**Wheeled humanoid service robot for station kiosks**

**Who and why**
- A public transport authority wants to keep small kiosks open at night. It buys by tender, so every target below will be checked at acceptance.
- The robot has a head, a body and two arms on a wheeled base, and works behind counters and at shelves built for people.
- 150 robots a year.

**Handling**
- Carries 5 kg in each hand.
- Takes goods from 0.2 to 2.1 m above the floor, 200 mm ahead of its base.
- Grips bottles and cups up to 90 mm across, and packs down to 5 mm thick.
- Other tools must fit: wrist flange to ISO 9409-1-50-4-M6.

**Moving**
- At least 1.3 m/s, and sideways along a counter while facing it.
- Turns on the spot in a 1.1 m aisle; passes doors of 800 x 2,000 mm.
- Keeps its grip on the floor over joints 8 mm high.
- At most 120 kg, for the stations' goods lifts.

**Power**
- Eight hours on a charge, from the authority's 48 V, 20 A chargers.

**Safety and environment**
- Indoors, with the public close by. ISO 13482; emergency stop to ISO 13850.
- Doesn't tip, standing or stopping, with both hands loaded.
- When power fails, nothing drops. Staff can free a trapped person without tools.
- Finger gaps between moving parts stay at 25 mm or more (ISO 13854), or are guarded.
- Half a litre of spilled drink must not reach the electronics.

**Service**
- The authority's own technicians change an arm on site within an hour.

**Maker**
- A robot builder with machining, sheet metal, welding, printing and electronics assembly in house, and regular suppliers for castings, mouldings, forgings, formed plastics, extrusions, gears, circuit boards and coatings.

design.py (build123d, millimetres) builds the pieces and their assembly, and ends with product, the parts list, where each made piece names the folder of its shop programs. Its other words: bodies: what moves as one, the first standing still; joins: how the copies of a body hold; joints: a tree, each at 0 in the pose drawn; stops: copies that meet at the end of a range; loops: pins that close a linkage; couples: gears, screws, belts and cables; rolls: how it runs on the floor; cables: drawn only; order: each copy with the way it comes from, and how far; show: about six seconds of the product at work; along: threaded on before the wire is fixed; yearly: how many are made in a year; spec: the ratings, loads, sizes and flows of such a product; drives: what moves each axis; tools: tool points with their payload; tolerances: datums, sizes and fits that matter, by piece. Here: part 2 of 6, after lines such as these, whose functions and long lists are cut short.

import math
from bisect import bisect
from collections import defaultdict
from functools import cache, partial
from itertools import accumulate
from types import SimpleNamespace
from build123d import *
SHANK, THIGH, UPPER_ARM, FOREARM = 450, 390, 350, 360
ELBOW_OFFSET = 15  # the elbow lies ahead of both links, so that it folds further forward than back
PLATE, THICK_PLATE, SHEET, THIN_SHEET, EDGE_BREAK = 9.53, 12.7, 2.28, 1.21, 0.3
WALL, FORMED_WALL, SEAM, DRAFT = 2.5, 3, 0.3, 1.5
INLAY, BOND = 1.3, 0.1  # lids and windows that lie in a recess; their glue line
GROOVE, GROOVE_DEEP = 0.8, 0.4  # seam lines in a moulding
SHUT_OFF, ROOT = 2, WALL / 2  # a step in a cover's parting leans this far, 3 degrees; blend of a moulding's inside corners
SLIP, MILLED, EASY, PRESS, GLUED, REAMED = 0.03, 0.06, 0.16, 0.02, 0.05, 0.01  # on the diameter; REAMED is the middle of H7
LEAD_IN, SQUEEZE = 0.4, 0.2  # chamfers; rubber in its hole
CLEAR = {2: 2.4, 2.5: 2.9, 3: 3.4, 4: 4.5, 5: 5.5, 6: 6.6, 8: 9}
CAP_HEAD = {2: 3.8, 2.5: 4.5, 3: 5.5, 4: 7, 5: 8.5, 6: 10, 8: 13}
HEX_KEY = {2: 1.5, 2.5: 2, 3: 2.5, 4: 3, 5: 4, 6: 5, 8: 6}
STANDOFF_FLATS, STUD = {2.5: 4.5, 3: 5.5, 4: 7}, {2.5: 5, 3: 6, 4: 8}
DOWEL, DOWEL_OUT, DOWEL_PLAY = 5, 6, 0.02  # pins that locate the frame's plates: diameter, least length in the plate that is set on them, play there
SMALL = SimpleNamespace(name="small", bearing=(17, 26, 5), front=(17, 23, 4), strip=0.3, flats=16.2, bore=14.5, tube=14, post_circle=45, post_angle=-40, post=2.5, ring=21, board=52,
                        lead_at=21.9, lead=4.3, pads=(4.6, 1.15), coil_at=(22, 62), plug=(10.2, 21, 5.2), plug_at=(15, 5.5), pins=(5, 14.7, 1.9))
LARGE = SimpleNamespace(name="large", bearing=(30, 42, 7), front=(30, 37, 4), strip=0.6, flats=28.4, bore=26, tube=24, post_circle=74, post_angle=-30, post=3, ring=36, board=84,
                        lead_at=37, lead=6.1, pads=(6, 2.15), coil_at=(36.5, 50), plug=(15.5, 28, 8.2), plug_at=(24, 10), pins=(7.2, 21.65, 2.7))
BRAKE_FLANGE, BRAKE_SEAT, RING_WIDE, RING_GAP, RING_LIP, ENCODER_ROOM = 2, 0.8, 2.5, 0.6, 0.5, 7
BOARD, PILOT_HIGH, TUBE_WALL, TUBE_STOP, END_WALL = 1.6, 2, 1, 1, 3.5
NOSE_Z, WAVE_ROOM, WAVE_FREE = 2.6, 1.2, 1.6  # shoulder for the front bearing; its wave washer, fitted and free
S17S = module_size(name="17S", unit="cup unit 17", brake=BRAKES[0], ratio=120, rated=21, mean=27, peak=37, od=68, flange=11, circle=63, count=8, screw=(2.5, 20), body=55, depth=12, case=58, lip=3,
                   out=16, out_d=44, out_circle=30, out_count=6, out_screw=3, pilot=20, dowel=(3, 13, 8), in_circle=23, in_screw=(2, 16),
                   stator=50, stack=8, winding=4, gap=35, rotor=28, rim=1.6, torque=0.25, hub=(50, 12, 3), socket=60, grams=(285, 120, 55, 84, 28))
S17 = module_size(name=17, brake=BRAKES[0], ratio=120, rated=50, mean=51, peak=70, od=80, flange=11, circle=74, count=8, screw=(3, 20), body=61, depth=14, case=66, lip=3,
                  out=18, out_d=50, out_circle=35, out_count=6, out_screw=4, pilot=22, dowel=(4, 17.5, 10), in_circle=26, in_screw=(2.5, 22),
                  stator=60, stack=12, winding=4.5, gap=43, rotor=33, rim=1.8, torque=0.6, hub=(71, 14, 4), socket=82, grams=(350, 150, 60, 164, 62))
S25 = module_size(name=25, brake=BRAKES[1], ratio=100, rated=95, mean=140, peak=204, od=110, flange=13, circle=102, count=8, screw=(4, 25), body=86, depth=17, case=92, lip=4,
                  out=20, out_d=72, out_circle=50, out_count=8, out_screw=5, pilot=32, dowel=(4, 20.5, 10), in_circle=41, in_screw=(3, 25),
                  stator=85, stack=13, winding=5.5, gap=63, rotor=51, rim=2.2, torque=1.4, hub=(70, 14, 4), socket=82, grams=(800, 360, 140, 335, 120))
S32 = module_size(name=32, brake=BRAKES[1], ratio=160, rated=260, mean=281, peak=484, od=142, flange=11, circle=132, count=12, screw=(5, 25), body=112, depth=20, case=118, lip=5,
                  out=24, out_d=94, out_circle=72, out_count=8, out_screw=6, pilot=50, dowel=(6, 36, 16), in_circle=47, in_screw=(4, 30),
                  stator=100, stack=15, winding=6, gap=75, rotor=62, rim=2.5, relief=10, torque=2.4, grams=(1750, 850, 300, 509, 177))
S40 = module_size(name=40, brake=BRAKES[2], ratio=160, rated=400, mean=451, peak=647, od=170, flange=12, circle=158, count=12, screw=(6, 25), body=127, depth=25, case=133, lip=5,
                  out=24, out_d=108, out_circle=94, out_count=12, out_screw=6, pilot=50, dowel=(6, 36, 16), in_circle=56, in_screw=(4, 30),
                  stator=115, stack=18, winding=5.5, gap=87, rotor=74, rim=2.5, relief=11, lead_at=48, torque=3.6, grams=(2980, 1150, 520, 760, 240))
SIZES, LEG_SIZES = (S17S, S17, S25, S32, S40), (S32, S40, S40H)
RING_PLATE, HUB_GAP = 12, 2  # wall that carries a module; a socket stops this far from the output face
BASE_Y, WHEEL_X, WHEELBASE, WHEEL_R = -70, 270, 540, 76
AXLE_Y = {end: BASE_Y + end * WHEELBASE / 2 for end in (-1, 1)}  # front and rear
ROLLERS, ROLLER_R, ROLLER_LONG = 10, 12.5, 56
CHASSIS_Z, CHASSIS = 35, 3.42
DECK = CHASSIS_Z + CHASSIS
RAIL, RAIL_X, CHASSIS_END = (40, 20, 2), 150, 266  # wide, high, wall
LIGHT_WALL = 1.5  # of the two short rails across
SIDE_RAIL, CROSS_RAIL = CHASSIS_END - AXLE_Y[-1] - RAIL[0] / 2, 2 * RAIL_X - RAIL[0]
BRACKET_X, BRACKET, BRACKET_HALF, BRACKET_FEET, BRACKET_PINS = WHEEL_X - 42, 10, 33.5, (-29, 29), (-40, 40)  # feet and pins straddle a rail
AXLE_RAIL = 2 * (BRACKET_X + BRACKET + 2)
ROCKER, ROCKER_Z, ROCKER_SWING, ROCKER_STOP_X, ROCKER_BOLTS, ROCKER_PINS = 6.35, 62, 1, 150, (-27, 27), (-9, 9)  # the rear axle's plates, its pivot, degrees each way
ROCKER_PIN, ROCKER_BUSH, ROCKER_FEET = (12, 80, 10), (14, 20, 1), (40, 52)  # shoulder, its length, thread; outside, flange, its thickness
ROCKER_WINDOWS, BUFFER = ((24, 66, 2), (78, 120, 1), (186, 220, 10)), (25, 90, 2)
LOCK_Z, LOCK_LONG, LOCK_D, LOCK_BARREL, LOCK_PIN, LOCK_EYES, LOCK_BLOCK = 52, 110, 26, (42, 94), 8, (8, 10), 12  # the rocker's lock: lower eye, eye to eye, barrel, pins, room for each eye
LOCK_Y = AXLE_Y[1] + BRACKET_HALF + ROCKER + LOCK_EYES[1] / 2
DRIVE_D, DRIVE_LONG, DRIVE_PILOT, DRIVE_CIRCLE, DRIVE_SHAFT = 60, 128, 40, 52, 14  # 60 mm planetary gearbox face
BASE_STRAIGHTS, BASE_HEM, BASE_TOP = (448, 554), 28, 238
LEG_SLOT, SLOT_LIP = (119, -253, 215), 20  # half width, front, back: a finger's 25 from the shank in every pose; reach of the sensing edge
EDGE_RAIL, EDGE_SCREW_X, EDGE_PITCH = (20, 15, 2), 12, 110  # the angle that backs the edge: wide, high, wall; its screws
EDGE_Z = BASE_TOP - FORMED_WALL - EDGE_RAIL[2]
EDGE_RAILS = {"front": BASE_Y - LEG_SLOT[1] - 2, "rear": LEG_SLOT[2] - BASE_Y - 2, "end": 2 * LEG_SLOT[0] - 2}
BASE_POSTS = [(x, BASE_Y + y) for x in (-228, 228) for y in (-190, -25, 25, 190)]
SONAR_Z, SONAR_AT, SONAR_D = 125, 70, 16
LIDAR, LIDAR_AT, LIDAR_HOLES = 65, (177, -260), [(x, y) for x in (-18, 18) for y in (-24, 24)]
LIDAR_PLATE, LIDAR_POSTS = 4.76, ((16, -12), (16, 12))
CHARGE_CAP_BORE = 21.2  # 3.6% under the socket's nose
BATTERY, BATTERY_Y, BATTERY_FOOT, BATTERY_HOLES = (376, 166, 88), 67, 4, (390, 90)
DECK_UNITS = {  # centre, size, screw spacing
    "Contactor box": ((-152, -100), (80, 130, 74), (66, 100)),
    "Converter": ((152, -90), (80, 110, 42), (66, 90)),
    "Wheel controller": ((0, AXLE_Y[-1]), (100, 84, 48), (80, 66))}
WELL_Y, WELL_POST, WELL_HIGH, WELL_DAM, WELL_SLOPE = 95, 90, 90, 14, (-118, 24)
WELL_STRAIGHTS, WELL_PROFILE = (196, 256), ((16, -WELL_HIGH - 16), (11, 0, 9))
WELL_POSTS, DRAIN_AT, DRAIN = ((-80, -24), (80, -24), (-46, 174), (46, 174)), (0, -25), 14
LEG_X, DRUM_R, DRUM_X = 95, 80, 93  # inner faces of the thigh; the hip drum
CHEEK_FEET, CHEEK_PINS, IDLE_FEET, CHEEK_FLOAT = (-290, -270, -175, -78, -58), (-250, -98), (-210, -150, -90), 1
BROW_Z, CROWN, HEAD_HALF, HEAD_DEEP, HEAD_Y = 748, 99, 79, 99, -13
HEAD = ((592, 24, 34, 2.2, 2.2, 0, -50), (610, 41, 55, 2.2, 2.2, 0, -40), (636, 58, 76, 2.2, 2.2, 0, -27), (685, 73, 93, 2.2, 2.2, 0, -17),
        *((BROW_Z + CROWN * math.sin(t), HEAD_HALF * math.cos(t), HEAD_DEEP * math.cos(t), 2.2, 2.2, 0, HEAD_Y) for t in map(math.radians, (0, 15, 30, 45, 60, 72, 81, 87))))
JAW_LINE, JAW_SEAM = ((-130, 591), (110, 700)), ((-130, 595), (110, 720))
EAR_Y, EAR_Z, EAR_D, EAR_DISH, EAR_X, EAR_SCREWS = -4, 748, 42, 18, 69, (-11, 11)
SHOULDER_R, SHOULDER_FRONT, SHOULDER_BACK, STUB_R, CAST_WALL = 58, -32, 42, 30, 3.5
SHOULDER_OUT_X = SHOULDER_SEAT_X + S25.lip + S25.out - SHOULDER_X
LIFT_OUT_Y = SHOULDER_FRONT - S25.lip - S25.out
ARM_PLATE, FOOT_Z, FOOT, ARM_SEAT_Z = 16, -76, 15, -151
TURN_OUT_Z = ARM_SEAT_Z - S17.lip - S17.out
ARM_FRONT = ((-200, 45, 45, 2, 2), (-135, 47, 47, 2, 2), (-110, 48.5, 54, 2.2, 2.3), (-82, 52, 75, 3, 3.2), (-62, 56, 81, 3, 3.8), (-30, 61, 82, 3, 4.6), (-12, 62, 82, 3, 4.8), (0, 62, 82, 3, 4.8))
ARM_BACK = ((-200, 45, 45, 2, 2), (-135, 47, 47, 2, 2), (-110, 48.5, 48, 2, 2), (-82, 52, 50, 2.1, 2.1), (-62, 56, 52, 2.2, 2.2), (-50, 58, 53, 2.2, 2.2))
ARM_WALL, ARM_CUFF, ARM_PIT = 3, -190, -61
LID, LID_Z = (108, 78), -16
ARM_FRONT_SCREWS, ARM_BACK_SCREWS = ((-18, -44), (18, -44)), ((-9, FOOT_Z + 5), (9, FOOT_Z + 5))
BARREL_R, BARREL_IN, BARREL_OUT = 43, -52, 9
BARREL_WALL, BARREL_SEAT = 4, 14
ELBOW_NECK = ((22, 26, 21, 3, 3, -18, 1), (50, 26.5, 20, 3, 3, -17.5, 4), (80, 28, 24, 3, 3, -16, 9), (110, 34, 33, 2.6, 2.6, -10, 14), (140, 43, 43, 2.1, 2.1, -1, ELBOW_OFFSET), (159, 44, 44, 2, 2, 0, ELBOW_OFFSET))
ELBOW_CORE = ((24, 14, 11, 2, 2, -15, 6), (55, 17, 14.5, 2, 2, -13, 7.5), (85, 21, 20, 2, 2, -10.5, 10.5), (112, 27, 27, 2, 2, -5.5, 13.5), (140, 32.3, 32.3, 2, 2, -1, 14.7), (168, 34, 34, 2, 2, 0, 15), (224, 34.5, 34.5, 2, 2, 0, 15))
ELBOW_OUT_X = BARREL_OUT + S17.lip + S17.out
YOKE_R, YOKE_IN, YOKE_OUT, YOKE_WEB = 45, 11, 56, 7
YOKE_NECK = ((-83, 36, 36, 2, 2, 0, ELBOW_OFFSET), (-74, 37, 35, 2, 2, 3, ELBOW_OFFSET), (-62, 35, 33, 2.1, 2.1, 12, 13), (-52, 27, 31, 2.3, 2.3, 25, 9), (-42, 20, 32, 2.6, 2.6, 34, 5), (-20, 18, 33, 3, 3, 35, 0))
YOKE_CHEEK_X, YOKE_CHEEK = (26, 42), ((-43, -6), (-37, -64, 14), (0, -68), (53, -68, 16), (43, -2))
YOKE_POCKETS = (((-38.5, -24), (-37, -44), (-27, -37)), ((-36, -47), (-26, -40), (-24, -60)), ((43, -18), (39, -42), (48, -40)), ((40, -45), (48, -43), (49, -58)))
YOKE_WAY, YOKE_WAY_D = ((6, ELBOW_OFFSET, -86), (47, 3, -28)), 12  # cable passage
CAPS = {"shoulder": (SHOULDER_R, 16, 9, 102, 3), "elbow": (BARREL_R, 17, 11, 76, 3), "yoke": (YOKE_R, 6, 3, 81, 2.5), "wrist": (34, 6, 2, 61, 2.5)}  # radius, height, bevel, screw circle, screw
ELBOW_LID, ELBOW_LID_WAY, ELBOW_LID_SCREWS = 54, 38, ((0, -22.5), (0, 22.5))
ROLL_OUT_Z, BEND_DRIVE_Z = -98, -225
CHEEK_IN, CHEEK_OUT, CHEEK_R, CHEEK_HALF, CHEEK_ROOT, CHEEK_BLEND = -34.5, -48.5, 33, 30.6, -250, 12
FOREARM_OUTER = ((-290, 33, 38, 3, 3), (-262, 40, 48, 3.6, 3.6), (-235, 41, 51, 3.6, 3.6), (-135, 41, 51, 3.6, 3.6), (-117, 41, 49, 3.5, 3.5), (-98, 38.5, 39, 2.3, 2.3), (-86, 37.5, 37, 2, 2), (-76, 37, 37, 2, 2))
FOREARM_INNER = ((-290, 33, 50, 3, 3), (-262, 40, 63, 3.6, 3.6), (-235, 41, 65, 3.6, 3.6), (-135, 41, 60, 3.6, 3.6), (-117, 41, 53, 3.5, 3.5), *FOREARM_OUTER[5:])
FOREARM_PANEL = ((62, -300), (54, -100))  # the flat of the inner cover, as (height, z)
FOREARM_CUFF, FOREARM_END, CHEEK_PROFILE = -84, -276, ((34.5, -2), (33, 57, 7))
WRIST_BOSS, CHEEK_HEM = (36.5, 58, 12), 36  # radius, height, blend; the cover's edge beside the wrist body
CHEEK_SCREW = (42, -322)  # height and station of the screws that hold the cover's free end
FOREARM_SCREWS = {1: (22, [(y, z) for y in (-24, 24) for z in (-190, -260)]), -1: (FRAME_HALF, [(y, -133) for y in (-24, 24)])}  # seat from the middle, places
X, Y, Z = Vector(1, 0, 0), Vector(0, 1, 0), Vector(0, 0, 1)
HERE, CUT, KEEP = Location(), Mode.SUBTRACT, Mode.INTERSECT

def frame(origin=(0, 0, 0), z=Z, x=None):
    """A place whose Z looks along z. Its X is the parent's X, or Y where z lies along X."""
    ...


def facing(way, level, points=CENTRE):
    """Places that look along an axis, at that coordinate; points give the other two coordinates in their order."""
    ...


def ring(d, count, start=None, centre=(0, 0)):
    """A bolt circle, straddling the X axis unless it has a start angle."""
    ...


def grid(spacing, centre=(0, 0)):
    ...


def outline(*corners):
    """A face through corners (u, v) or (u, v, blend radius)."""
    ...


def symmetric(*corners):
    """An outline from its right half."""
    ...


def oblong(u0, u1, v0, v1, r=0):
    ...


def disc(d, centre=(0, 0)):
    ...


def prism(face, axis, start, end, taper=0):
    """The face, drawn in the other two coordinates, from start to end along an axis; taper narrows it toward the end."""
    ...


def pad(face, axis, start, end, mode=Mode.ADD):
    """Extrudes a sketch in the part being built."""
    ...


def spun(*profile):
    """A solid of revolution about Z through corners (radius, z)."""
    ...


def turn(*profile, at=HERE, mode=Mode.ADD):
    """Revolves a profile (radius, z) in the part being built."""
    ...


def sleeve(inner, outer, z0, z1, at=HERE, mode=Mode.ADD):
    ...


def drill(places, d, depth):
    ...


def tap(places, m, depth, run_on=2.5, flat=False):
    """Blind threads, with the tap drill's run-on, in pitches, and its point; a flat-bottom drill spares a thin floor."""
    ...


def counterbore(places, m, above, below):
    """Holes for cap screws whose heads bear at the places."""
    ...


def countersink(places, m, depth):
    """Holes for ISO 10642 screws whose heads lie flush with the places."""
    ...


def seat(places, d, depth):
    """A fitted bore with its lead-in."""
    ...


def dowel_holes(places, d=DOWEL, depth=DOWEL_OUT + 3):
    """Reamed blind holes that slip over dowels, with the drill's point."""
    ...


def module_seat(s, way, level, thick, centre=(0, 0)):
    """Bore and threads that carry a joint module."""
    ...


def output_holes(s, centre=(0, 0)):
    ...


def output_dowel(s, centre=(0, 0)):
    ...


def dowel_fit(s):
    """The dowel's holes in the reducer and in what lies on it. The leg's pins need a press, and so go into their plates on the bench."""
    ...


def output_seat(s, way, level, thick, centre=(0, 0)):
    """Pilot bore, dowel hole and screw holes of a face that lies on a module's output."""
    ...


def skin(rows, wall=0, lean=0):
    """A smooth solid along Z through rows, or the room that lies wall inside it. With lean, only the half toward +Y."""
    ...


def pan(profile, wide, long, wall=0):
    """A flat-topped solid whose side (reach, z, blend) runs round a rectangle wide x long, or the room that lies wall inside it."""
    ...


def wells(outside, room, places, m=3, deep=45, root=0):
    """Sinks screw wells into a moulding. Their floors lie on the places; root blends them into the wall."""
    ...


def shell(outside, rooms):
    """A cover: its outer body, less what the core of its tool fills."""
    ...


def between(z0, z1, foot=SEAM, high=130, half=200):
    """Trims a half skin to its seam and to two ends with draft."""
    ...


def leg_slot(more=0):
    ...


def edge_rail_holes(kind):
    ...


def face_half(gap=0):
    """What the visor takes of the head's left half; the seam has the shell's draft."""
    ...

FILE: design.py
def head_shell_tool():
    """The left half."""
    ear, r = facing(X, EAR_X, [(EAR_Y, EAR_Z)])[0], EAR_D / 2
    outside = skin(HEAD) & prism(outline((SEAM / 2, 598), (100, 606), (100, 900), (SEAM / 2, 900)), Y, -150, 150)
    outside -= spun((0, WALL), (r + 0.2, WALL), (r + 0.8, 15), (0, 15)).moved(ear)
    room = skin(HEAD, WALL) - spun((0, 0), (r + 2.2, 0), (r + 3, 15), (0, 15)).moved(ear)
    throat = outline(*JAW_LINE, (110, 570), (-130, 570))
    holes = [prism(disc(CLEAR[3], (EAR_Y + y, EAR_Z)), X, EAR_X - 1, EAR_X + WALL + 1) for y in EAR_SCREWS]
    outside -= prism(outline(*JAW_SEAM, *((y, z + GROOVE) for y, z in JAW_SEAM[::-1])), X, -1, 85) - skin(HEAD, GROOVE_DEEP)
    return outside, [face_half(BOND), prism(throat, X, -1, 85, 0.7), room, *holes]


def make_left_head_shell():
    return shell(*head_shell_tool())


def make_right_head_shell():
    return mirror(make_left_head_shell(), Plane.YZ)


def make_ear_cap():
    r, high = EAR_D / 2, HEAD_HALF - EAR_X - WALL
    with BuildPart() as cap:
        turn((r - 5, 0), (r, 0), (r, high - 2), (r - 5, high), (0, high), (0, high - 2.5), (r - 5, high - 2.5))
        drill(facing(Z, high), EAR_DISH, 1.1)
    return cap.part


# ================================================================ covers of the arm: each lies toward +Y in its own frame
@cache
def shoulder_body(wall=0):
    """The front of the upper arm, ending in a half round about the lift axis."""
    limb = skin(ARM_FRONT, wall, DRAFT)
    end = limb.faces().sort_by(Axis.Z)[-1]
    quarter = end.split(Plane.YZ, Keep.TOP)
    return limb.fuse(Solid.revolve(quarter, 180, Axis((0, 0, end.center().Z), -Y)), tol=1e-3)


def lid_outline(gap=0):
    return oblong(-LID[1] / 2 - gap, LID[1] / 2 + gap, LID_Z - LID[0] / 2 - gap, LID_Z + LID[0] / 2 + gap, LID[1] / 2 - 2 + gap)


def upper_arm_front_tool():
    recess = prism(lid_outline(0.3), Y, 60, 90, -DRAFT) - shoulder_body(INLAY + BOND)
    outside = (shoulder_body() & between(ARM_CUFF, 80)) - recess
    outside, rooms = wells(outside, shoulder_body(ARM_WALL), facing(Y, ARM_PLATE - LIFT_OUT_Y, ARM_FRONT_SCREWS), deep=25)
    drum = prism(outline((-1, ARM_PIT - SHUT_OFF), (1 - SHOULDER_FRONT, ARM_PIT, 2), (1 - SHOULDER_FRONT, 70), (-1, 70)), X, -70, 70)
    return outside, [drum, *rooms]


def make_upper_arm_front():
    return shell(*upper_arm_front_tool())


def shoulder_lid_tool():
    return shoulder_body() & prism(lid_outline(0.5), Y, 60, 90, DRAFT), [shoulder_body(INLAY)]


def make_shoulder_lid():
    return shell(*shoulder_lid_tool())


def upper_arm_back_tool():
    return wells(skin(ARM_BACK, 0, DRAFT) & between(ARM_CUFF, ARM_PIT - SHUT_OFF), skin(ARM_BACK, ARM_WALL, DRAFT), facing(Y, S17.od / 2 + 2, ARM_BACK_SCREWS), deep=20)


def make_upper_arm_back():
    return shell(*upper_arm_back_tool())


def wrist_boss(wall=0):
    r, high, blend = (v - wall for v in WRIST_BOSS)
    return spun((0, 20), (r + (high - 20) * math.tan(math.radians(DRAFT)), 20), (r, high, blend), (0, high)).moved(frame((0, 0, -FOREARM), Y, Z))


def over_panel(wall=0):
    return prism(outline(*((y - wall, z) for y, z in FOREARM_PANEL), *((80, z) for _, z in FOREARM_PANEL[::-1])), X, -50, 50)


def cheek_screws():
    """On the outside of the inner cover's two drafted flanks, in the cover's frame."""
    (r0, y0), (r1, y1, _), (y, z) = *CHEEK_PROFILE, CHEEK_SCREW
    return [Plane((side * (r0 + (r1 - r0) * (y - y0) / (y1 - y0)), y, z), Z, (side * (y1 - y0), r0 - r1, 0)).location for side in (1, -1)]


def forearm_half(rows, side):
    outside = skin(rows, 0, DRAFT) & between(FOREARM_END, FOREARM_CUFF)
    room = (skin(rows, WALL, DRAFT) & between(FOREARM_END + WALL, FOREARM_CUFF + 5, -1)).solid()
    room = room.fillet(ROOT, room.faces().sort_by(Axis.Z)[0].edges().sort_by(Axis.Y)[-1:])
    more = [prism(symmetric((10, -1), (9, 12, 3)), Z, FOREARM_END - 2, FOREARM_END + WALL + 2)]  # way out for the wrist's cables
    if side < 0:  # the flat panel, and the cheek that carries the wrist
        at = frame((0, 0, (-FOREARM - 250) / 2), Y)
        outside = outside - over_panel() + (pan(CHEEK_PROFILE, 0, FOREARM - 250).moved(at) & between(-500, 0)) + wrist_boss()
        outside -= spun((11.5, -0.6), (12.5, -0.6), (13, 1), (11, 1)).moved(frame((0, WRIST_BOSS[1], -FOREARM), Y))
        room = (room - over_panel(WALL)).solid()
        room = room.fillet(3, room.faces().filter_by(GeomType.PLANE).sort_by(Axis.Y)[-1].edges()) + pan(CHEEK_PROFILE, 0, FOREARM - 250, WALL).moved(at) + wrist_boss(WALL)
        more.append(prism(outline((-1, FOREARM_END - 0.1), (CHEEK_HEM, FOREARM_END - 0.1 - SHUT_OFF, CHEEK_BLEND), (CHEEK_HEM, -400), (-1, -400)), X, -40, 40))
    level, points = FOREARM_SCREWS[side]
    outside, rooms = wells(outside, room, facing(Y, level, points), root=ROOT / 2)
    return outside, rooms + (more if side > 0 else more[1:])


def forearm_outer_cover_tool():
    return forearm_half(FOREARM_OUTER, 1)


def forearm_inner_cover_tool():
    return forearm_half(FOREARM_INNER, -1)


def make_forearm_outer_cover():
    return shell(*forearm_outer_cover_tool())


def make_forearm_inner_cover():
    with BuildPart() as cover:
        add(shell(*forearm_inner_cover_tool()))
        drill([at * Pos(0, 0, 1) for at in cheek_screws()], CLEAR[3], WALL + 2)
    return cover.part


# ================================================================ cast links of the arm
def hub_screws(s):
    """Radial screws of a socket, in the frame of the output face."""
    return [Rot(Z=360 * k / s.out_count) * frame((s.socket / 2, 0, (HUB_GAP + s.hub[1]) / 2), X) for k in range(s.out_count)]


def socket(s, at):
    """Bores a socket for the hub on the output face at that place."""
    d, high, m = s.hub
    seat([at * frame((0, 0, HUB_GAP), -Z)], d, high - HUB_GAP)
    countersink([at * p for p in hub_screws(s)], m, 8)


def cap_holes(name):
    return ring(CAPS[name][3], 4) if name == "elbow" else ring(CAPS[name][3], 3, 90)


SHOULDER_HUB = frame((SHOULDER_OUT_X, 0, 0), X)
ELBOW_HUB = frame((0, ELBOW_OFFSET, UPPER_ARM + TURN_OUT_Z), -Z)
YOKE_HUB = frame((0, ELBOW_OFFSET, ROLL_OUT_Z), Z)


def shoulder_casting(stock=0):
    """Outer body, the core of the drum and the core of the stub."""
    with BuildPart() as body:
        sleeve(0, 2 * SHOULDER_R, SHOULDER_FRONT - 9, SHOULDER_BACK + stock, frame(z=Y))
        turn((0, HUB_GAP - stock), (S25.socket / 2, HUB_GAP - stock), (S25.socket / 2, 18, 2), (STUB_R, 23, 6), (STUB_R, 60), (0, 60), at=SHOULDER_HUB)
        fillet([e for e in body.edges() if e.geom_type not in (GeomType.CIRCLE, GeomType.LINE)], 4)
        pad(oblong(-64, 64, -64, 64), Y, SHOULDER_FRONT - 10, SHOULDER_FRONT - stock, CUT)
    with BuildPart() as core:
        inside, floor = SHOULDER_R - CAST_WALL, SHOULDER_FRONT + RING_PLATE
        turn((0, floor), (inside, floor, 1), (inside, SHOULDER_BACK + 30), (0, SHOULDER_BACK + 30), at=frame(z=Y))
        for angle in (0, 120, 240):  # ribs for the cap's screws
            pad(oblong(-4, 4, 47, 62, 3.9).rotate(Axis.Z, angle), Y, floor, SHOULDER_BACK + stock, CUT)
        sleeve(0, S25.case - 2 * stock - 1, SHOULDER_FRONT - 2, floor, frame(z=Y))
    stub = spun((0, -30), (S25.hub[0] / 2 - 1.5, -30), (S25.hub[0] / 2 - 1.5, 12.5), (25, 12.5), (19, 26), (19, 50), (0, 50)).moved(SHOULDER_HUB)
    return body.part, [core.part, stub]


def make_shoulder_housing():
    with BuildPart() as housing:
        add(shell(*shoulder_casting()))
        module_seat(S25, -Y, SHOULDER_FRONT, RING_PLATE)
        socket(S25, SHOULDER_HUB)
        tap(facing(Y, SHOULDER_BACK, cap_holes("shoulder")), 3, 8)
    return housing.part


def elbow_casting(stock=0):
    """Outer body, the core of the barrel and the core of the neck."""
    top = UPPER_ARM + TURN_OUT_Z - HUB_GAP + stock
    with BuildPart() as body:
        sleeve(0, 2 * BARREL_R, BARREL_IN - stock, BARREL_OUT + stock, frame(z=X, x=-Z - Y))
        add(skin(ELBOW_NECK))
        sleeve(0, S17.socket, ELBOW_NECK[-1][0] - 1, top, Pos(0, ELBOW_OFFSET) * Rot(Z=90))
    with BuildPart() as barrel:
        inside, floor = BARREL_R - BARREL_WALL, BARREL_OUT - BARREL_SEAT
        turn((0, BARREL_IN - 40), (inside, BARREL_IN - 40), (inside, floor, 1), (0, floor), at=frame(z=X))
        for angle in range(45, 360, 90):  # ribs for the cap's screws
            pad(oblong(-4, 4, S17.case / 2 + 1.5, BARREL_R + 4, 3.9).rotate(Axis.Z, angle), X, BARREL_IN - stock, floor, CUT)
        pad(disc(S17.case - 3), X, floor, BARREL_OUT + 2)
    return body.part, [barrel.part, skin(ELBOW_CORE)]


@cache
def make_left_elbow_housing():
    with BuildPart() as housing:
        add(shell(*elbow_casting()))
        module_seat(S17, X, BARREL_OUT, BARREL_SEAT)
        socket(S17, ELBOW_HUB)
        tap(facing(-X, BARREL_IN, cap_holes("elbow")), 3, 8)
        pad(oblong(-6, 6, 25, 40.5, 3.5), X, BARREL_IN, BARREL_IN + 28, CUT)  # the cables pass the brake
    return housing.part


def make_right_elbow_housing():
    return mirror(make_left_elbow_housing(), Plane.YZ)


def yoke_casting(stock=0):
    """Outer body, the cores of both recesses and the core of the neck. The inner core also forms the cheek's pockets."""
    with BuildPart() as body:
        sleeve(0, 2 * YOKE_R, YOKE_IN, YOKE_OUT + stock, frame(z=X, x=Z + Y))
        add(skin(YOKE_NECK))
        pad(outline(*YOKE_CHEEK), X, *YOKE_CHEEK_X)
        sleeve(0, S17S.socket, ROLL_OUT_Z + HUB_GAP - stock, YOKE_NECK[0][0] + 1, Pos(0, ELBOW_OFFSET) * Rot(Z=90))
    way = spun((0, -140), (21, -140), (21, -80, 14), (12, -66, 6), (0, -66)).moved(Pos(3, ELBOW_OFFSET))
    with BuildPart() as inner:
        pad(disc(S17.od + 2 - 2 * stock), X, -70, ELBOW_OUT_X - stock)
        for corners in YOKE_POCKETS:
            pad(outline(*((y, z, 1) for y, z in corners)), X, -70, YOKE_CHEEK_X[0] + 6)
    return body.part, [inner.part, prism(disc(72 - 2 * stock), X, ELBOW_OUT_X + YOKE_WEB + stock, 90), way]


@cache
def make_left_forearm_yoke():
    with BuildPart() as yoke:
        add(shell(*yoke_casting()))
        output_seat(S17, -X, ELBOW_OUT_X, YOKE_WEB)
        mouth, end = map(Vector, YOKE_WAY)
        drill([Plane(mouth, z_dir=mouth - end).location], YOKE_WAY_D, (end - mouth).length)
        socket(S17S, YOKE_HUB)
        tap(facing(X, YOKE_OUT, cap_holes("yoke")), 2.5, 7)
    return yoke.part


def make_right_forearm_yoke():
    return mirror(make_left_forearm_yoke(), Plane.YZ)


def joint_cap(name):
    r, high, bevel, circle, m = CAPS[name]
    inside = circle / 2 - CAP_HEAD[m] / 2 - 1.5
    with BuildPart() as cap:
        turn((inside, 0), (r - 0.4, 0), (r, 0.4), (r, high - bevel, bevel / 2), (r - bevel, high, bevel / 2), (0, high), (0, high - 2), (inside - bevel / 3, high - 2), (inside, high - 2 - bevel / 3))
        counterbore(facing(Z, 3, cap_holes(name)), m, high, 3)
    return cap.part


def make_shoulder_cap():
    return joint_cap("shoulder")


def make_elbow_cap():
    """Its lid opens on the driver's plugs."""
    high = CAPS["elbow"][1]
    with BuildPart() as cap:
        add(joint_cap("elbow"))
        sleeve(0, ELBOW_LID + 13, high - 5, high - 2)
        drill(facing(Z, high), ELBOW_LID + SEAM, SHEET)
        drill(facing(Z, high), ELBOW_LID_WAY, 5)
        drill(facing(Z, high, ELBOW_LID_SCREWS), 3, 5)
    return cap.part


def make_elbow_lid():
    with BuildPart() as lid:
        pad(disc(ELBOW_LID), Z, 0, SHEET)
        countersink(facing(Z, SHEET, ELBOW_LID_SCREWS), 3, SHEET)
    return lid.part


def make_yoke_cap():
    return joint_cap("yoke")


def make_wrist_cap():
    return joint_cap("wrist")


# ================================================================ standard parts
def hexagon(flats):
    return outline(*ring(flats / math.cos(math.pi / 6), 6, 0))


def screw(m, long, head, key, top):
    with BuildPart() as part:
        turn((0, -long), (0.38 * m, -long), (m / 2, 0.12 * m - long), *head, (0, top))
        pad(hexagon(key), Z, top - 0.45 * m, top, CUT)
    return part.part


def make_cap_screw(m, long):  # ISO 4762
    r = CAP_HEAD[m] / 2
    return screw(m, long, [(m / 2, 0), (r, 0), (r, 0.9 * m), (r - 0.08 * m, m)], HEX_KEY[m], m)


def make_button_screw(m, long):  # ISO 7380
    r = {2.5: 2.35, 3: 2.85, 4: 3.8, 5: 4.75, 6: 5.25}[m]
    return screw(m, long, [(m / 2, 0), (r, 0), (r, 0.1 * m), (0.75 * r, 0.4 * m), (0.5 * r, 0.55 * m)], {2.5: 1.5, 3: 2, 4: 2.5, 5: 3, 6: 4}[m], 0.55 * m)


def make_sunk_screw(m, long):  # ISO 10642
    return screw(m, long, [(m / 2, -0.62 * m), (1.12 * m, 0)], {3: 2, 4: 2.5, 5: 3}[m], 0)


def make_standoff(m, long):
    """Male and female; the stud points down from z = 0."""
    with BuildPart() as part:
        pad(hexagon(STANDOFF_FLATS[m]), Z, 0, long)
        sleeve(0, m, -STUD[m], 0)
        drill(facing(Z, long), m, min(8, long - 1.5))
    return part.part


def tube(inner, outer, z0, z1):
    with BuildPart() as part:
        sleeve(inner, outer, z0, z1)
    return part.part


def make_dowel(d, long):  # ISO 2338
    with BuildPart() as pin:
        turn((0, 0), (d / 2 - 0.3, 0), (d / 2, 0.5), (d / 2, long - 0.5), (d / 2 - 0.3, long), (0, long))
    return pin.part


def make_diamond_pin():
    """Its head touches a hole only along X: it clocks a part, and leaves the centring to the pilot."""
    with BuildPart() as pin:
        add(make_dowel(4, 10))
        sleeve(4 - REAMED, 8, 5, 10, mode=CUT)
        pad(disc(8) - outline((-3.5, 0), (0, -1.45), (3.5, 0), (0, 1.45)), Z, 5, 10, CUT)
    return pin.part


def make_insert():
    return tube(3, 4, -4, 0)


def ball_track(r, wide):
    return (r, 0.35 * wide), (r - 0.1 * wide, wide / 2), (r, 0.65 * wide)


def make_inner_ring(bore, outside, wide):
    land = (bore + 0.32 * (outside - bore)) / 2
    with BuildPart() as part:
        turn((bore / 2, 0), (land, 0), *ball_track(land, wide), (land, wide), (bore / 2, wide))
    return part.part


def make_outer_ring(bore, outside, wide):
    """With its balls and seals, which lie below the faces."""
    inner, land = (bore + 0.32 * (outside - bore)) / 2 + 0.05, (outside - 0.32 * (outside - bore)) / 2
    with BuildPart() as part:
        turn((inner, 0.3), (land, 0.3), (land, 0), (outside / 2 - 0.3, 0), (outside / 2, 0.3), (outside / 2, wide - 0.3), (outside / 2 - 0.3, wide), (land, wide), (land, wide - 0.3), (inner, wide - 0.3),
             *ball_track(inner, wide)[::-1])
    return part.part


# ================================================================ joint modules
def input_holes(s):
    return ring(s.in_circle, 3, 90)


def post_holes(rear):
    return [ring(rear.post_circle, 1, angle)[0] for angle in (90, 180 - rear.post_angle, rear.post_angle)]


def bus_socket_at(rear, side):
    return side * rear.plug_at[0], rear.plug_at[1]


def brake_lead_at(rear, r=None):
    return ring(2 * (r or rear.coil_at[0]), 1, rear.coil_at[1])[0]


def make_reducer_housing(s):
    """Short hollow strain wave unit: flexspline, seals and the outer ring of its crossed roller bearing."""
    with BuildPart() as part:
        turn((s.rotor / 2 + 2, -s.depth), (s.body / 2 - 0.6, -s.depth), (s.body / 2, 0.6 - s.depth), (s.body / 2, 0), (s.od / 2, 0), (s.od / 2, s.flange), (s.body / 2, s.flange),
             (s.body / 2, s.out - 1), (s.out_d / 2 + 0.45, s.out - 1), (s.out_d / 2 + 0.45, 2), (s.rotor / 2 + 0.45, 2), (s.rotor / 2 + 0.45, 1 - s.depth), (s.rotor / 2 + 2, 1 - s.depth))
        drill(facing(Z, s.flange, ring(s.circle, s.count)), CLEAR[s.screw[0]], s.flange)
    return part.part


def make_reducer_output(s):
    """The rotor's front bearing slides in its recess. A shoulder in its bore stops the centre tube."""
    bore, pilot, top = (s.rear.tube + GLUED) / 2, (s.pilot - SLIP) / 2, s.out + PILOT_HIGH
    with BuildPart() as part:
        turn((bore, 2.3), (s.out_d / 2, 2.3), (s.out_d / 2, s.out - 0.5), (s.out_d / 2 - 0.5, s.out), (pilot, s.out), (pilot, top - LEAD_IN), (pilot - LEAD_IN, top),
             (bore - TUBE_WALL, top), (bore - TUBE_WALL, top - TUBE_STOP), (bore, top - TUBE_STOP))
        seat(facing(-Z, 2.3), s.rear.front[1] + REAMED, NOSE_Z + s.rear.front[2] + WAVE_ROOM - 2.3)
        drill(facing(Z, s.out, output_holes(s)), s.out_screw, 2 * s.out_screw + 1)
        drill(facing(Z, s.out, output_dowel(s)), dowel_fit(s)[0], s.dowel[2] / 2 + (s in LEG_SIZES))
    return part.part


def make_wave_generator(s):
    bore, nose, end = s.rear.bore / 2, s.rear.front[0] / 2 + 0.005, NOSE_Z + s.rear.front[2]
    with BuildPart() as part:
        turn((bore, s.input_z), (s.rotor / 2, s.input_z), (s.rotor / 2, 1.7), (nose + 0.8, 1.7), (nose + 0.8, NOSE_Z), (nose, NOSE_Z), (nose, end - 0.3), (nose - 0.3, end), (bore, end))
        drill(facing(-Z, s.input_z), s.rear.bearing[0], PILOT_HIGH + 0.5)
        drill(facing(-Z, s.input_z, input_holes(s)), s.in_screw[0], 2.5 * s.in_screw[0])
    return part.part


def make_wave_washer(rear):
    """Three waves and a gap, at its free height. It presses on the front bearing's outer ring, and so preloads both bearings of the rotor."""
    bore, outside, _ = rear.front
    strip = oblong((bore + outside) / 4, outside / 2 - 0.15, -rear.strip / 2, rear.strip / 2).moved(Plane.XZ.location)
    with BuildPart() as washer:
        loft([strip.moved(Rot(Z=angle) * Pos(0, 0, (WAVE_FREE - rear.strip) / 2 * math.sin(math.radians(3 * angle)))) for angle in range(10, 360, 20)])
    return washer.part

def rotor_shaft(s):
    """A spigot for the wave generator, the rotor's collar and seat, then the bearing; the brake's hub sits on two flats, against their ends."""
    bore, r, seat_r, collar = s.rear.bore / 2, s.rear.bearing[0] / 2, (s.rotor - SLIP) / 2, s.stack_z + s.stack + 2
    top, journal, spigot = s.input_z + PILOT_HIGH, r - SLIP / 2, r - SLIP / 2
    with BuildPart() as shaft:
        turn((bore, top), (spigot - 0.3, top), (spigot, top - 0.3), (spigot, s.input_z), (s.rotor / 2 + 1.5, s.input_z), (s.rotor / 2 + 1.5, collar), (seat_r, collar),
             (seat_r, s.stack_z + 0.3), (seat_r - 0.3, s.stack_z), (r + 0.9, s.stack_z), (r + 0.9, s.wall_z), (journal, s.wall_z), (journal, s.ring_z + 0.3), (journal - 0.3, s.ring_z), (bore, s.ring_z))
        drill(facing(Z, s.input_z, input_holes(s)), CLEAR[s.in_screw[0]], s.input_z - s.stack_z)
        if s.relief:
            drill(facing(Z, s.input_z, [p for angle in (0, 30, 60) for p in ring(s.in_circle, 3, angle)]), s.relief, s.input_z - s.stack_z)
        for side in (1, -1):
            pad(oblong(-r, r, side * (s.rear.flats - SLIP) / 2, side * r), Z, s.ring_z, s.back_z - BRAKE_SEAT, CUT)
    return shaft.part


def motor_housing(s):
    """Reducer pilot, stator seat and bearing seat open to one side. On the large sizes the end wall is thin outside the brake's seat."""
    case, skirt, pilot, stator = (s.case - (MILLED if s.case > 100 else SLIP)) / 2, min(s.stator + 5, s.case - 0.4) / 2, (s.body + SLIP) / 2, (s.stator + GLUED) / 2
    step, cave, race = -s.depth - 0.5, s.stator / 2 - s.rim + 0.8, (s.rear.bearing[1] + SLIP) / 2
    boss = s.rear.board / 2 if s.rear is LARGE else skirt
    rebate = [(skirt, s.wall_z - END_WALL), (boss, s.wall_z - END_WALL)] * (boss < skirt)
    with BuildPart() as housing:
        turn((pilot + LEAD_IN, 0), (s.od / 2, 0), (s.od / 2, -s.lip), (case, -s.lip), (case, step - 2.5), (skirt, step - 3), *rebate, (boss, s.back_z + LEAD_IN), (boss - LEAD_IN, s.back_z),
             (race - 1.2, s.back_z), (race - 1.2, s.back_z + 1), (race, s.back_z + 1), (race, s.wall_z - 0.3), (race + 0.3, s.wall_z), (cave, s.wall_z), (cave, s.stack_z),
             (stator, s.stack_z), (stator, step - 0.4), (stator + 0.25, step), (pilot, step), (pilot, -LEAD_IN))
        drill(facing(Z, 0, ring(s.circle, s.count)), CLEAR[s.screw[0]], s.lip)
        drill(facing(-Z, s.back_z, post_holes(s.rear)), s.rear.post, s.wall_z - s.back_z)
        drill(facing(-Z, s.back_z, [(0, -s.lead_at)]), s.rear.lead, s.wall_z - s.back_z)
    return housing.part


def centre_tube(s):
    """Turns with the output, carries its encoder ring and keeps the cables off the motor shaft."""
    return tube(s.rear.tube - 2 * TUBE_WALL, s.rear.tube, s.tube_z + RING_LIP, s.out + PILOT_HIGH - TUBE_STOP)


def hub(s):
    """Lies on a module's output; a cast link's socket slips over it."""
    d, high, m = s.hub
    r = (d - SLIP) / 2
    with BuildPart() as part:
        turn((s.pilot / 2 + LEAD_IN, 0), (r, 0), (r, high - 0.8), (r - 0.8, high), (s.pilot / 2 + 0.5, high), (s.pilot / 2, high - 0.5), (s.pilot / 2, LEAD_IN))
        counterbore(facing(Z, hub_floor(s), output_holes(s)), s.out_screw, high, high)
        drill(facing(Z, high, output_dowel(s)), s.dowel[0] + DOWEL_PLAY, high)
        tap([at * Pos(0, 0, (d - s.socket) / 2) for at in hub_screws(s)], m, 2 * m + (m < 4))
    return part.part


def hub_floor(s):
    return s.hub[1] - s.out_screw - 1.5


def make_stator(s):
    top, outer, inner = s.stack_z + s.stack, s.stator / 2 - s.rim, s.gap / 2 + 1.3
    with BuildPart() as part:
        turn((s.gap / 2, s.stack_z), (inner, s.stack_z - s.winding), (outer, s.stack_z - s.winding), (outer, s.stack_z), (s.stator / 2, s.stack_z),
             (s.stator / 2, top), (outer, top), (outer, top + s.winding), (inner, top + s.winding), (s.gap / 2, top))
    return part.part


def make_rotor(s):
    return tube(s.rotor, s.gap - 1.2, s.stack_z - 2, s.stack_z + s.stack + 2)


def make_brake(brake):
    """Its flange lies under z = 0. Its bore passes over both encoder rings."""
    rear, r = brake.rear, brake.d / 2
    flange, bore = rear.board / 2 - 0.5, rear.ring / 2 + 0.7
    with BuildPart() as part:
        turn((r - 3, 0), (flange, 0), (flange, -BRAKE_FLANGE), (r, -BRAKE_FLANGE), (r, -brake.long), (bore, -brake.long), (bore, -3.2), (r - 3, -3.2))
        drill(facing(Z, 0, post_holes(rear)), CLEAR[rear.post], BRAKE_FLANGE)
        drill(facing(Z, 0, [(0, -rear.lead_at)]), rear.lead + 0.6, BRAKE_FLANGE)
    return part.part


def make_brake_disc(brake):
    """The motor's encoder ring stops on the hub. The lining floats on the hub's spline and comes off with the brake"""
    rear, r = brake.rear, brake.d / 2 - 3.5
    hub_r, end = rear.ring / 2 + 0.3, -brake.long - RING_GAP
    with BuildPart() as part:
        turn((0, -BRAKE_SEAT), (r, -BRAKE_SEAT), (r, -3), (hub_r, -3), (hub_r, end), (0, end))
        pad(disc(rear.bearing[0]) & oblong(-r, r, -rear.flats / 2, rear.flats / 2), Z, end, 0, CUT)
    return part.part


def make_lead_bush(rear):
    """Lines the motor leads' way through the housing's rear wall, and through or past the brake's flange."""
    return tube(rear.lead - 0.9, rear.lead + SQUEEZE, -BRAKE_FLANGE, rear.bearing[2] + 1)


def make_motor_ring(rear):
    return tube(rear.bearing[0] + GLUED, rear.ring, 0, RING_WIDE)


def make_output_ring(rear):
    """Its lip stops on the end of the centre tube."""
    with BuildPart() as part:
        sleeve(rear.tube - 2 * TUBE_WALL, rear.ring, 0, RING_WIDE)
        drill(facing(Z, RING_WIDE), rear.tube + GLUED, RING_WIDE - RING_LIP)
    return part.part


def make_bus_connector(rear):
    """A right-angle socket with the lead's plug in it; the wires leave toward -Y."""
    wide, long, high = rear.plug
    with BuildPart() as part:
        pad(outline((-wide / 2, 0), (wide / 2, 0, high / 3), (wide / 2, high, high / 3), (-wide / 2, high)), Y, -long / 2, long / 2)
    return part.part


def make_encoder_head():
    with BuildPart() as part:
        pad(oblong(0, 4, -4, 4, 0.5), Z, 0, 6.2)
    return part.part


def driver_board(rear):
    """The parts stand toward +z, away from the motor."""
    with BuildPart() as board:
        sleeve(rear.tube, rear.board, 0, BOARD)
        drill(facing(Z, BOARD, post_holes(rear)), rear.post + 0.2, BOARD)
        drill(facing(Z, BOARD, [(k * rear.pads[0], -rear.lead_at) for k in (-1, 0, 1)]), rear.pads[1], BOARD)  # the motor's leads
        drill(facing(Z, BOARD, [(side * rear.plug_at[0] + k * rear.pins[0] / 2, rear.pins[1]) for side in (1, -1) for k in (1, -1)]), rear.pins[2], BOARD)
    return board.part


def make_motor_housing_17s():
    return motor_housing(S17S)


def make_motor_housing_17():
    return motor_housing(S17)


def make_motor_housing_25():
    return motor_housing(S25)


def make_motor_housing_32():
    return motor_housing(S32)


def make_motor_housing_40():
    return motor_housing(S40)


def make_rotor_shaft_17s():
    return rotor_shaft(S17S)


def make_rotor_shaft_17():
    return rotor_shaft(S17)


def make_rotor_shaft_25():
    return rotor_shaft(S25)


def make_rotor_shaft_32():
    return rotor_shaft(S32)


def make_rotor_shaft_40():
    return rotor_shaft(S40)


def make_centre_tube_17s():
    return centre_tube(S17S)


def make_centre_tube_17():
    return centre_tube(S17)


def make_centre_tube_25():
    return centre_tube(S25)


def make_centre_tube_32():
    return centre_tube(S32)


def make_centre_tube_40():
    return centre_tube(S40)


def make_hub_17s():
    return hub(S17S)


def make_hub_17():
    return hub(S17)


def make_hub_25():
    return hub(S25)


def make_driver_board_small():
    return driver_board(SMALL)


def make_driver_board_large():
    return driver_board(LARGE)


# ================================================================ base
def bracket_feet(side, stations):
    return [(side * (BRACKET_X + BRACKET / 2), AXLE_Y[-1] + y) for y in stations]


def cheek_feet(side, stations=CHEEK_FEET):
    return [(side * (LEG_X + THICK_PLATE / 2), y) for y in stations]


def lock_feet():
    return [(RAIL_X + x, LOCK_Y + (LOCK_EYES[0] + LOCK_BLOCK) / 2) for x in BRACKET_FEET]


def lidar_posts():
    return [(LIDAR_AT[0] + x, LIDAR_AT[1] + y) for x, y in LIDAR_POSTS]


def battery_screws():
    return grid(BATTERY_HOLES, (0, BATTERY_Y))


def rocker_pins(y=0):
    return [(0, y + end * ROCKER_FEET[1] / 2) for end in (1, -1)]


def chassis_pins():
    return bracket_feet(1, BRACKET_PINS) + bracket_feet(-1, BRACKET_PINS) + cheek_feet(1, CHEEK_PINS) + rocker_pins(AXLE_Y[1])


def chassis_holes():
    """(places, screw) of what is screwed to the chassis from below."""
    return [(bracket_feet(1, BRACKET_FEET) + bracket_feet(-1, BRACKET_FEET) + BASE_POSTS + lidar_posts() + lock_feet(), 5), (cheek_feet(1) + grid(ROCKER_FEET, (0, AXLE_Y[1])), 6),
            ([p for centre, _, spacing in DECK_UNITS.values() for p in grid(spacing, centre)], 4)]


def make_chassis():
    """Dowels locate the leg by its drive side alone; the idle cheek finds its own place in slots."""
    wide, narrow = AXLE_RAIL / 2, RAIL_X + RAIL[0] / 2 + 4
    windows = [outline((86, -292, 25), (86, -36, 10), (62, -36, 8), (62, -14, 10), (-62, -14, 10), (-62, -36, 8), (-86, -36, 10), (-86, -230, 10), (-124, -244, 10), (-124, -292, 15)),
               symmetric((126, 6, 15), (126, 148, 15)), oblong(-28, 28, -376, -308, 10)]
    for x0, x1, y0, y1 in ((58, 120, 162, 230), (176, 214, -312, -284), (176, 214, -116, -62), (RAIL_X - 12, RAIL_X + 12, -236, -165), (RAIL_X - 12, RAIL_X + 12, 14, 140)):
        windows += [oblong(side * x0, side * x1, y0, y1, 10) for side in (1, -1)]
    with BuildPart() as plate:
        pad(symmetric((54, -388, 6), (54, -308, 10), (120, -308, 10), (120, -366, 6), (210, -366, 10), (210, -388, 6), (wide, -388, 4), (wide, -236, 10), (narrow, -236, 10),
                      (narrow, -162, 10), (196, -162, 10), (wide, -108, 20), (wide, -32, 10), (narrow, -32, 10), (narrow, 8, 10), (206, 8, 10), (206, 36, 10), (narrow, 36, 10), (narrow, 98, 10),
                      (wide, 98, 10), (wide, 134, 10), (narrow, 134, 10), (narrow, 238, 6), (190, 238, 6), (190, CHASSIS_END, 6), (108, CHASSIS_END, 6), (108, 242, 10)), Z, 0, CHASSIS)
        for window in windows:
            pad(window, Z, 0, CHASSIS, CUT)
        for x, y in cheek_feet(-1, IDLE_FEET):
            r = CLEAR[6] / 2
            pad(oblong(x - r - CHEEK_FLOAT, x + r + CHEEK_FLOAT, y - r, y + r, r), Z, 0, CHASSIS, CUT)
        for points, m in chassis_holes():
            drill(facing(Z, CHASSIS, points), CLEAR[m], CHASSIS)
        drill(facing(Z, CHASSIS, chassis_pins()), DOWEL - PRESS, CHASSIS)
        drill(facing(Z, CHASSIS, [*battery_screws(), *WELL_POSTS]), 4, CHASSIS)
    return plate.part


def box_rail(long, wall=RAIL[2]):
    wide, high, _ = RAIL
    with BuildPart() as rail:
        pad(oblong(-wide / 2, wide / 2, -high / 2, high / 2, 3), Y, -long / 2, long / 2)
        pad(oblong(wall - wide / 2, wide / 2 - wall, wall - high / 2, high / 2 - wall, 1), Y, -long / 2, long / 2, CUT)
    return rail.part


def make_chassis_rail():
    return box_rail(SIDE_RAIL)


def make_axle_rail():
    return box_rail(AXLE_RAIL, LIGHT_WALL)


def make_cross_rail():
    return box_rail(CROSS_RAIL, LIGHT_WALL)


def drive_seat():
    seat(facing(-Z, 0), DRIVE_PILOT, BRACKET)
    counterbore(facing(Z, 4.5, ring(DRIVE_CIRCLE, 4)), 5, 6, 5)


def make_wheel_bracket():
    foot, toe = DECK - WHEEL_R, BRACKET_PINS[1] + 6
    with BuildPart() as bracket:
        pad(symmetric((toe, foot), (toe, foot + 14, 6), (BRACKET_HALF, foot + 26, 10), (BRACKET_HALF, 32, 22)), Z, 0, BRACKET)
        drive_seat()
        tap(facing(-Y, foot, [(x, BRACKET / 2) for x in BRACKET_FEET]), 5, 10)
        dowel_holes(facing(-Y, foot, [(x, BRACKET / 2) for x in BRACKET_PINS]))
    return bracket.part


def make_rocker_end():
    """Carries a rear wheel's drive between the rocker's plates."""
    with BuildPart() as bracket:
        pad(oblong(-BRACKET_HALF, BRACKET_HALF, -32, 32), Z, 0, BRACKET)
        drive_seat()
        for side in (1, -1):
            tap(facing(X * side, side * BRACKET_HALF, [(y, BRACKET / 2) for y in ROCKER_BOLTS]), 5, 11.5)
            dowel_holes(facing(X * side, side * BRACKET_HALF, [(y, BRACKET / 2) for y in ROCKER_PINS]))
    return bracket.part


def rocker_holes(stations):
    return [(side * (BRACKET_X + BRACKET / 2), WHEEL_R - ROCKER_Z + z) for side in (1, -1) for z in stations]


def make_rocker_plate():
    """The origin is the pivot. At the end of its swing a heel lands on a buffer, over a rail."""
    swing, reach, axle = math.radians(ROCKER_SWING), BRACKET_X + BRACKET + 1, WHEEL_R - ROCKER_Z
    heel = (DECK + BUFFER[2] - ROCKER_Z + ROCKER_STOP_X * math.sin(swing)) / math.cos(swing)
    with BuildPart() as plate:
        pad(symmetric((ROCKER_STOP_X, heel), (reach, axle - 32, 3), (reach, axle + 32, 3), (BRACKET_X - 8, axle + 32, 6), (ROCKER_STOP_X, 20, 30), (20, 28, 60)), Y, 0, ROCKER)
        for x0, x1, z in ROCKER_WINDOWS:
            for side in (1, -1):
                pad(oblong(side * x0, side * x1, z - 11, z + 11, 11), Y, 0, ROCKER, CUT)
        drill(facing(-Y, 0), ROCKER_BUSH[0] - PRESS, ROCKER)
        drill(facing(-Y, 0, rocker_holes(ROCKER_BOLTS)), CLEAR[5], ROCKER)
        drill(facing(-Y, 0, rocker_holes(ROCKER_PINS)), DOWEL - PRESS, ROCKER)
    return plate.part


def make_rocker_horn_plate():
    """The rear plate, with a horn that reaches over the lock's barrel."""
    eye, throat, under = LOCK_Z + LOCK_LONG - ROCKER_Z, RAIL_X + LOCK_D / 2 + 3, LOCK_Z + LOCK_BARREL[1] + 3 - ROCKER_Z
    with BuildPart() as plate:
        add(make_rocker_plate())
        pad(outline((throat, 20), (throat, under, 5), (RAIL_X - 12, under, 10), (RAIL_X - 12, eye + 14, 10), (throat + 22, eye + 14, 15), (throat + 48, 20)), Y, 0, ROCKER)
        drill(facing(-Y, 0, [(RAIL_X, eye)]), 6, ROCKER)
    return plate.part


def make_lock_block():
    high = LOCK_Z - DECK
    with BuildPart() as block:
        pad(symmetric((BRACKET_FEET[1] + 7, 0), (BRACKET_FEET[1] + 7, 17, 3), (8, high + 11, 10)), Y, 0, LOCK_BLOCK)
        drill(facing(-Y, 0, [(0, high)]), LOCK_PIN - PRESS, LOCK_BLOCK)
        tap(facing(-Z, 0, [(x, LOCK_BLOCK / 2) for x in BRACKET_FEET]), 5, 10)
    return block.part


def lock_eye(z, room):
    sleeve(LOCK_PIN + SLIP, 18, 0.1 - room / 2, room / 2 - 0.1, frame(Z * z, Y))


def make_lock_barrel():
    """A hydraulic strut whose valve is shut without current. The origin is the rod's eye."""
    low, high = LOCK_BARREL
    with BuildPart() as barrel:
        turn((3.55, low), (LOCK_D / 2, low, 2), (LOCK_D / 2, high, 2), (4, high), (4, LOCK_LONG - 6), (0, LOCK_LONG - 6), (0, high - 18), (3.55, high - 18))
        sleeve(0, 18, 6, LOCK_D / 2 + 18, frame(Z * (high - 14), Y))  # solenoid
        lock_eye(LOCK_LONG, LOCK_EYES[1])
    return barrel.part


def make_lock_rod():
    with BuildPart() as rod:
        sleeve(0, 7, 6, LOCK_BARREL[1] - 24)
        lock_eye(0, LOCK_EYES[0])
    return rod.part


def make_lock_screw():  # ISO 7379
    r, long = (LOCK_PIN - SLIP) / 2, LOCK_EYES[1]
    return screw(6, long + 11, [(3, -long), (r, -long), (r, 0), (6.5, 0), (6.5, 5.5)], 4, 5.5)


def make_rocker_buffer():
    wide, long, thick = BUFFER
    with BuildPart() as strip:
        pad(oblong(-wide / 2, wide / 2, -long / 2, long / 2), Z, 0, thick)
    return strip.part


def make_rocker_block():
    foot, half = DECK - ROCKER_Z, BRACKET_HALF - ROCKER_BUSH[2] - 0.1
    with BuildPart() as block:
        pad(symmetric((28, foot), (28, 2, 4), (12, 14, 8)), Y, -half, half)
        seat(facing(Y, half), ROCKER_PIN[0], 2 * half)
        tap(facing(-Z, foot, grid(ROCKER_FEET)), 6, 14.5)
        dowel_holes(facing(-Z, foot, rocker_pins()))
    return block.part


def make_rocker_bush():
    outside, flange, thick = ROCKER_BUSH
    with BuildPart() as bush:
        sleeve(ROCKER_PIN[0] + SLIP, outside, -6, 0)
        sleeve(ROCKER_PIN[0] + SLIP, flange, 0, thick)
    return bush.part


def make_rocker_pin():  # ISO 7379
    d, long, m = ROCKER_PIN
    r = (d - SLIP) / 2
    return screw(m, long + 16, [(m / 2, -long), (r, -long), (r, 0), (9, 0), (9, 8)], 6, 8)


def make_wheel_motor():
    """The gearbox's face lies on z = 0."""
    r, pilot = DRIVE_D / 2, (DRIVE_PILOT - SLIP) / 2
    with BuildPart() as motor:
        turn((0, -DRIVE_LONG), (r - 3, -DRIVE_LONG), (r - 1, 2 - DRIVE_LONG), (r - 1, -52), (r, -52), (r, 0), (pilot, 0), (pilot, 3), (8.9, 3), (8.9, -20), (0, -20))
        drill(facing(Z, 0, ring(DRIVE_CIRCLE, 4)), 5, 9)
    return motor.part


def make_wheel_shaft():
    middle = WHEEL_X - BRACKET_X
    with BuildPart() as shaft:
        turn((0, -19.7), (8.5, -19.7), (8.5, middle - 23), (DRIVE_SHAFT / 2, middle - 23), (DRIVE_SHAFT / 2, middle + 5), (0, middle + 5))
        pad(oblong(-2.5, 2.5, 0, 9), Z, middle - 20, middle + 2)  # key 5 x 5
        drill(facing(Z, middle + 5), 5, 12)
    return shaft.part


def roller_places(hand):
    return [Rot(Z=360 * k / ROLLERS) * Pos(0, ROLLER_R - WHEEL_R) * Rot(Y=45 * hand) for k in range(ROLLERS)]


def make_wheel_hub(hand):
    with BuildPart() as wheel:
        turn((0, -23), (46, -23), (46, -19), (18, -19), (18, 19), (46, 19), (46, 23), (9, 23), (9, 10), (0, 10))
        for end in (1, -1):
            lug = prism(symmetric((6, -6, 5.9), (6, 30)), Z, end * ROLLER_LONG / 2, end * (ROLLER_LONG / 2 + 2.5))
            add([lug.moved(at) for at in roller_places(hand)])
        drill(facing(-Z, -23), DRIVE_SHAFT + SLIP, 28.5)
        pad(oblong(-2.52, 2.52, 0, 9.3), Z, -23, 5.5, CUT)
        drill(facing(Z, 10), CLEAR[5], 5)
    return wheel.part


def make_wheel_roller():
    half, end = ROLLER_LONG / 2, ROLLER_R - 2.9
    with BuildPart() as roller:
        with BuildSketch(Plane.XZ):
            with BuildLine():
                ThreePointArc((end, -half), (ROLLER_R, 0), (end, half))
                Polyline((end, half), (0, half), (0, -half), (end, -half))
            make_face()
        revolve(axis=Axis.Z)
    return roller.part


def post(d, long, m, depth):
    with BuildPart() as part:
        turn((0, 0), (d / 2 - 0.5, 0), (d / 2, 0.5), (d / 2, long - 0.5), (d / 2 - 0.5, long), (0, long))
        tap(facing(Z, long) + facing(-Z, 0), m, depth)
    return part.part


def make_base_post():
    return post(10, BASE_TOP - FORMED_WALL - DECK, 5, 11)


def make_boxed_unit(size, spacing):
    """A bought unit in a case, with threads in its underside."""
    with BuildPart() as case:
        pad(oblong(-size[0] / 2, size[0] / 2, -size[1] / 2, size[1] / 2, 4), Z, 0, size[2])
        drill(facing(-Z, 0, grid(spacing)), 4, 8)
    return case.part


def make_battery():
    """Screwed down by its feet, and lifted by the grips in its ends."""
    half, deep, high = BATTERY[0] / 2, BATTERY[1] / 2, BATTERY[2]
    with BuildPart() as case:
        pad(oblong(-half, half, -deep, deep, 4), Z, 0, high)
        pad(oblong(-half - 15, half + 15, -54, 54, 4), Z, 0, BATTERY_FOOT)
        drill(facing(Z, BATTERY_FOOT, grid(BATTERY_HOLES)), CLEAR[4], BATTERY_FOOT)
        for side in (1, -1):
            pad(oblong(-45, 45, high - 34, high - 10, 8), X, side * half, side * (half - 14), CUT)
    return case.part


def well_body(wall=0):
    """As it is formed, floor upward."""
    return pan(WELL_PROFILE, *WELL_STRAIGHTS, wall)


def well_openings():
    return [disc(d, (x, y - WELL_Y)) for d, (x, y) in ((DRAIN, DRAIN_AT), *((CLEAR[4], p) for p in WELL_POSTS))]


def make_leg_well():
    """A closed tub under the leg's slot, which drains to the floor. Its front is trimmed along the folded shank."""
    end = WELL_STRAIGHTS[1] / 2 + WELL_PROFILE[0][0]
    with BuildPart() as well:
        add(well_body())
        pad(outline((-end, 1), (-end, -WELL_DAM), (WELL_SLOPE[0], -WELL_DAM), (WELL_SLOPE[1], -WELL_HIGH), (end, -WELL_HIGH), (end, 1)), X, -end, end, KEEP)
        add(well_body(FORMED_WALL), mode=CUT)
        add([prism(opening, Z, -10, 1) for opening in well_openings()], mode=CUT)
    return well.part


def make_drain_hose():
    r = (DRAIN + SQUEEZE) / 2
    with BuildPart() as hose:
        turn((r - 2, -WELL_POST - 12), (r, -WELL_POST - 12), (r, 0), (r + 2, 0), (r - 2, 1))
    return hose.part


def make_slot_edge(end):
    """A soft sensing strip round the leg's slot. A finger beside the shank squeezes it against its rail, and stops the robot."""
    seam = BASE_Y + 2 * SEAM * end
    with BuildPart() as edge:
        pad(leg_slot() - leg_slot(-SLOT_LIP), Z, EDGE_Z, EDGE_Z + EDGE_RAIL[1])
        split(bisect_by=Plane(Y * seam, z_dir=Y * end))
    return edge.part


def edge_rail(kind):
    """One leg is screwed under the shell, the other stands up behind the sensing edge."""
    (wide, high, wall), half = EDGE_RAIL, EDGE_RAILS[kind] / 2
    with BuildPart() as rail:
        pad(outline((0, 0), (wide, 0), (wide, wall), (wall, wall), (wall, high), (0, high)), Y, -half, half)
        drill(facing(Z, wall, edge_rail_holes(kind)), CLEAR[4], wall)
    return rail.part


def make_edge_rail_front():
    return edge_rail("front")


def make_edge_rail_rear():
    return edge_rail("rear")


def make_edge_rail_end():
    return edge_rail("end")


def lidar_outline(gap=0):
    half = LIDAR / 2 + gap
    return oblong(-half, half, -half, half, 8 + gap)


def make_lidar_plate():
    with BuildPart() as plate:
        pad(lidar_outline(), Z, 0, LIDAR_PLATE)
        drill(facing(Z, LIDAR_PLATE), 14, LIDAR_PLATE)
        drill(facing(Z, LIDAR_PLATE, LIDAR_HOLES), CLEAR[3], LIDAR_PLATE)
        countersink(facing(Z, LIDAR_PLATE, LIDAR_POSTS), 5, LIDAR_PLATE)
    return plate.part


def make_lidar():
    with BuildPart() as lidar:
        pad(lidar_outline(), Z, 0, 34)
        turn((0, 34), (23, 34), (23, 60, 22), (0, 60))
        drill(facing(-Z, 0, LIDAR_HOLES), 3, 6)
    return lidar.part


def make_sonar():
    with BuildPart() as sonar:
        turn((0, -12), (SONAR_D / 2 - BOND, -12), (SONAR_D / 2 - BOND, FORMED_WALL + BOND), (10.5, FORMED_WALL + BOND), (9.5, FORMED_WALL + 1.5), (0, FORMED_WALL + 1.5))
    return sonar.part


def panel_unit(*head):
    """A 22 mm control unit; the panel's face is z = 0."""
    with BuildPart() as unit:
        turn((0, -42), (10, -42), (10, -16), (11, -16), (11, 0), *head)
    return unit.part


def make_stop_button():
    return panel_unit((15, 0), (15, 8), (10, 10), (10, 18), (20, 18), (20, 30, 8), (0, 30))


def make_main_switch():
    return panel_unit((13, 0), (12, 2.5), (9, 2.5), (9, 4), (0, 4))


def make_charge_socket():
    return panel_unit((14, 0), (14, 3), (11, 3), (11, 12), (9, 12), (9, 3), (0, 3))


def make_charge_cap():
    """Pushed over the socket's nose. A strap ties it to a ring that stays there."""
    r = CHARGE_CAP_BORE / 2
    with BuildPart() as cap:
        turn((r, 6), (13, 6), (13, 14, 1), (0, 14), (0, 12), (r, 12))
        sleeve(2 * r, 27, 3, 4.5)
        pad(outline((12, 3), (26, 3, 5), (26, 14, 5), (10, 14), (10, 12.5), (24.5, 12.5, 3.5), (24.5, 4.5, 3.5), (12, 4.5)), X, -3, 3)
    return cap.part
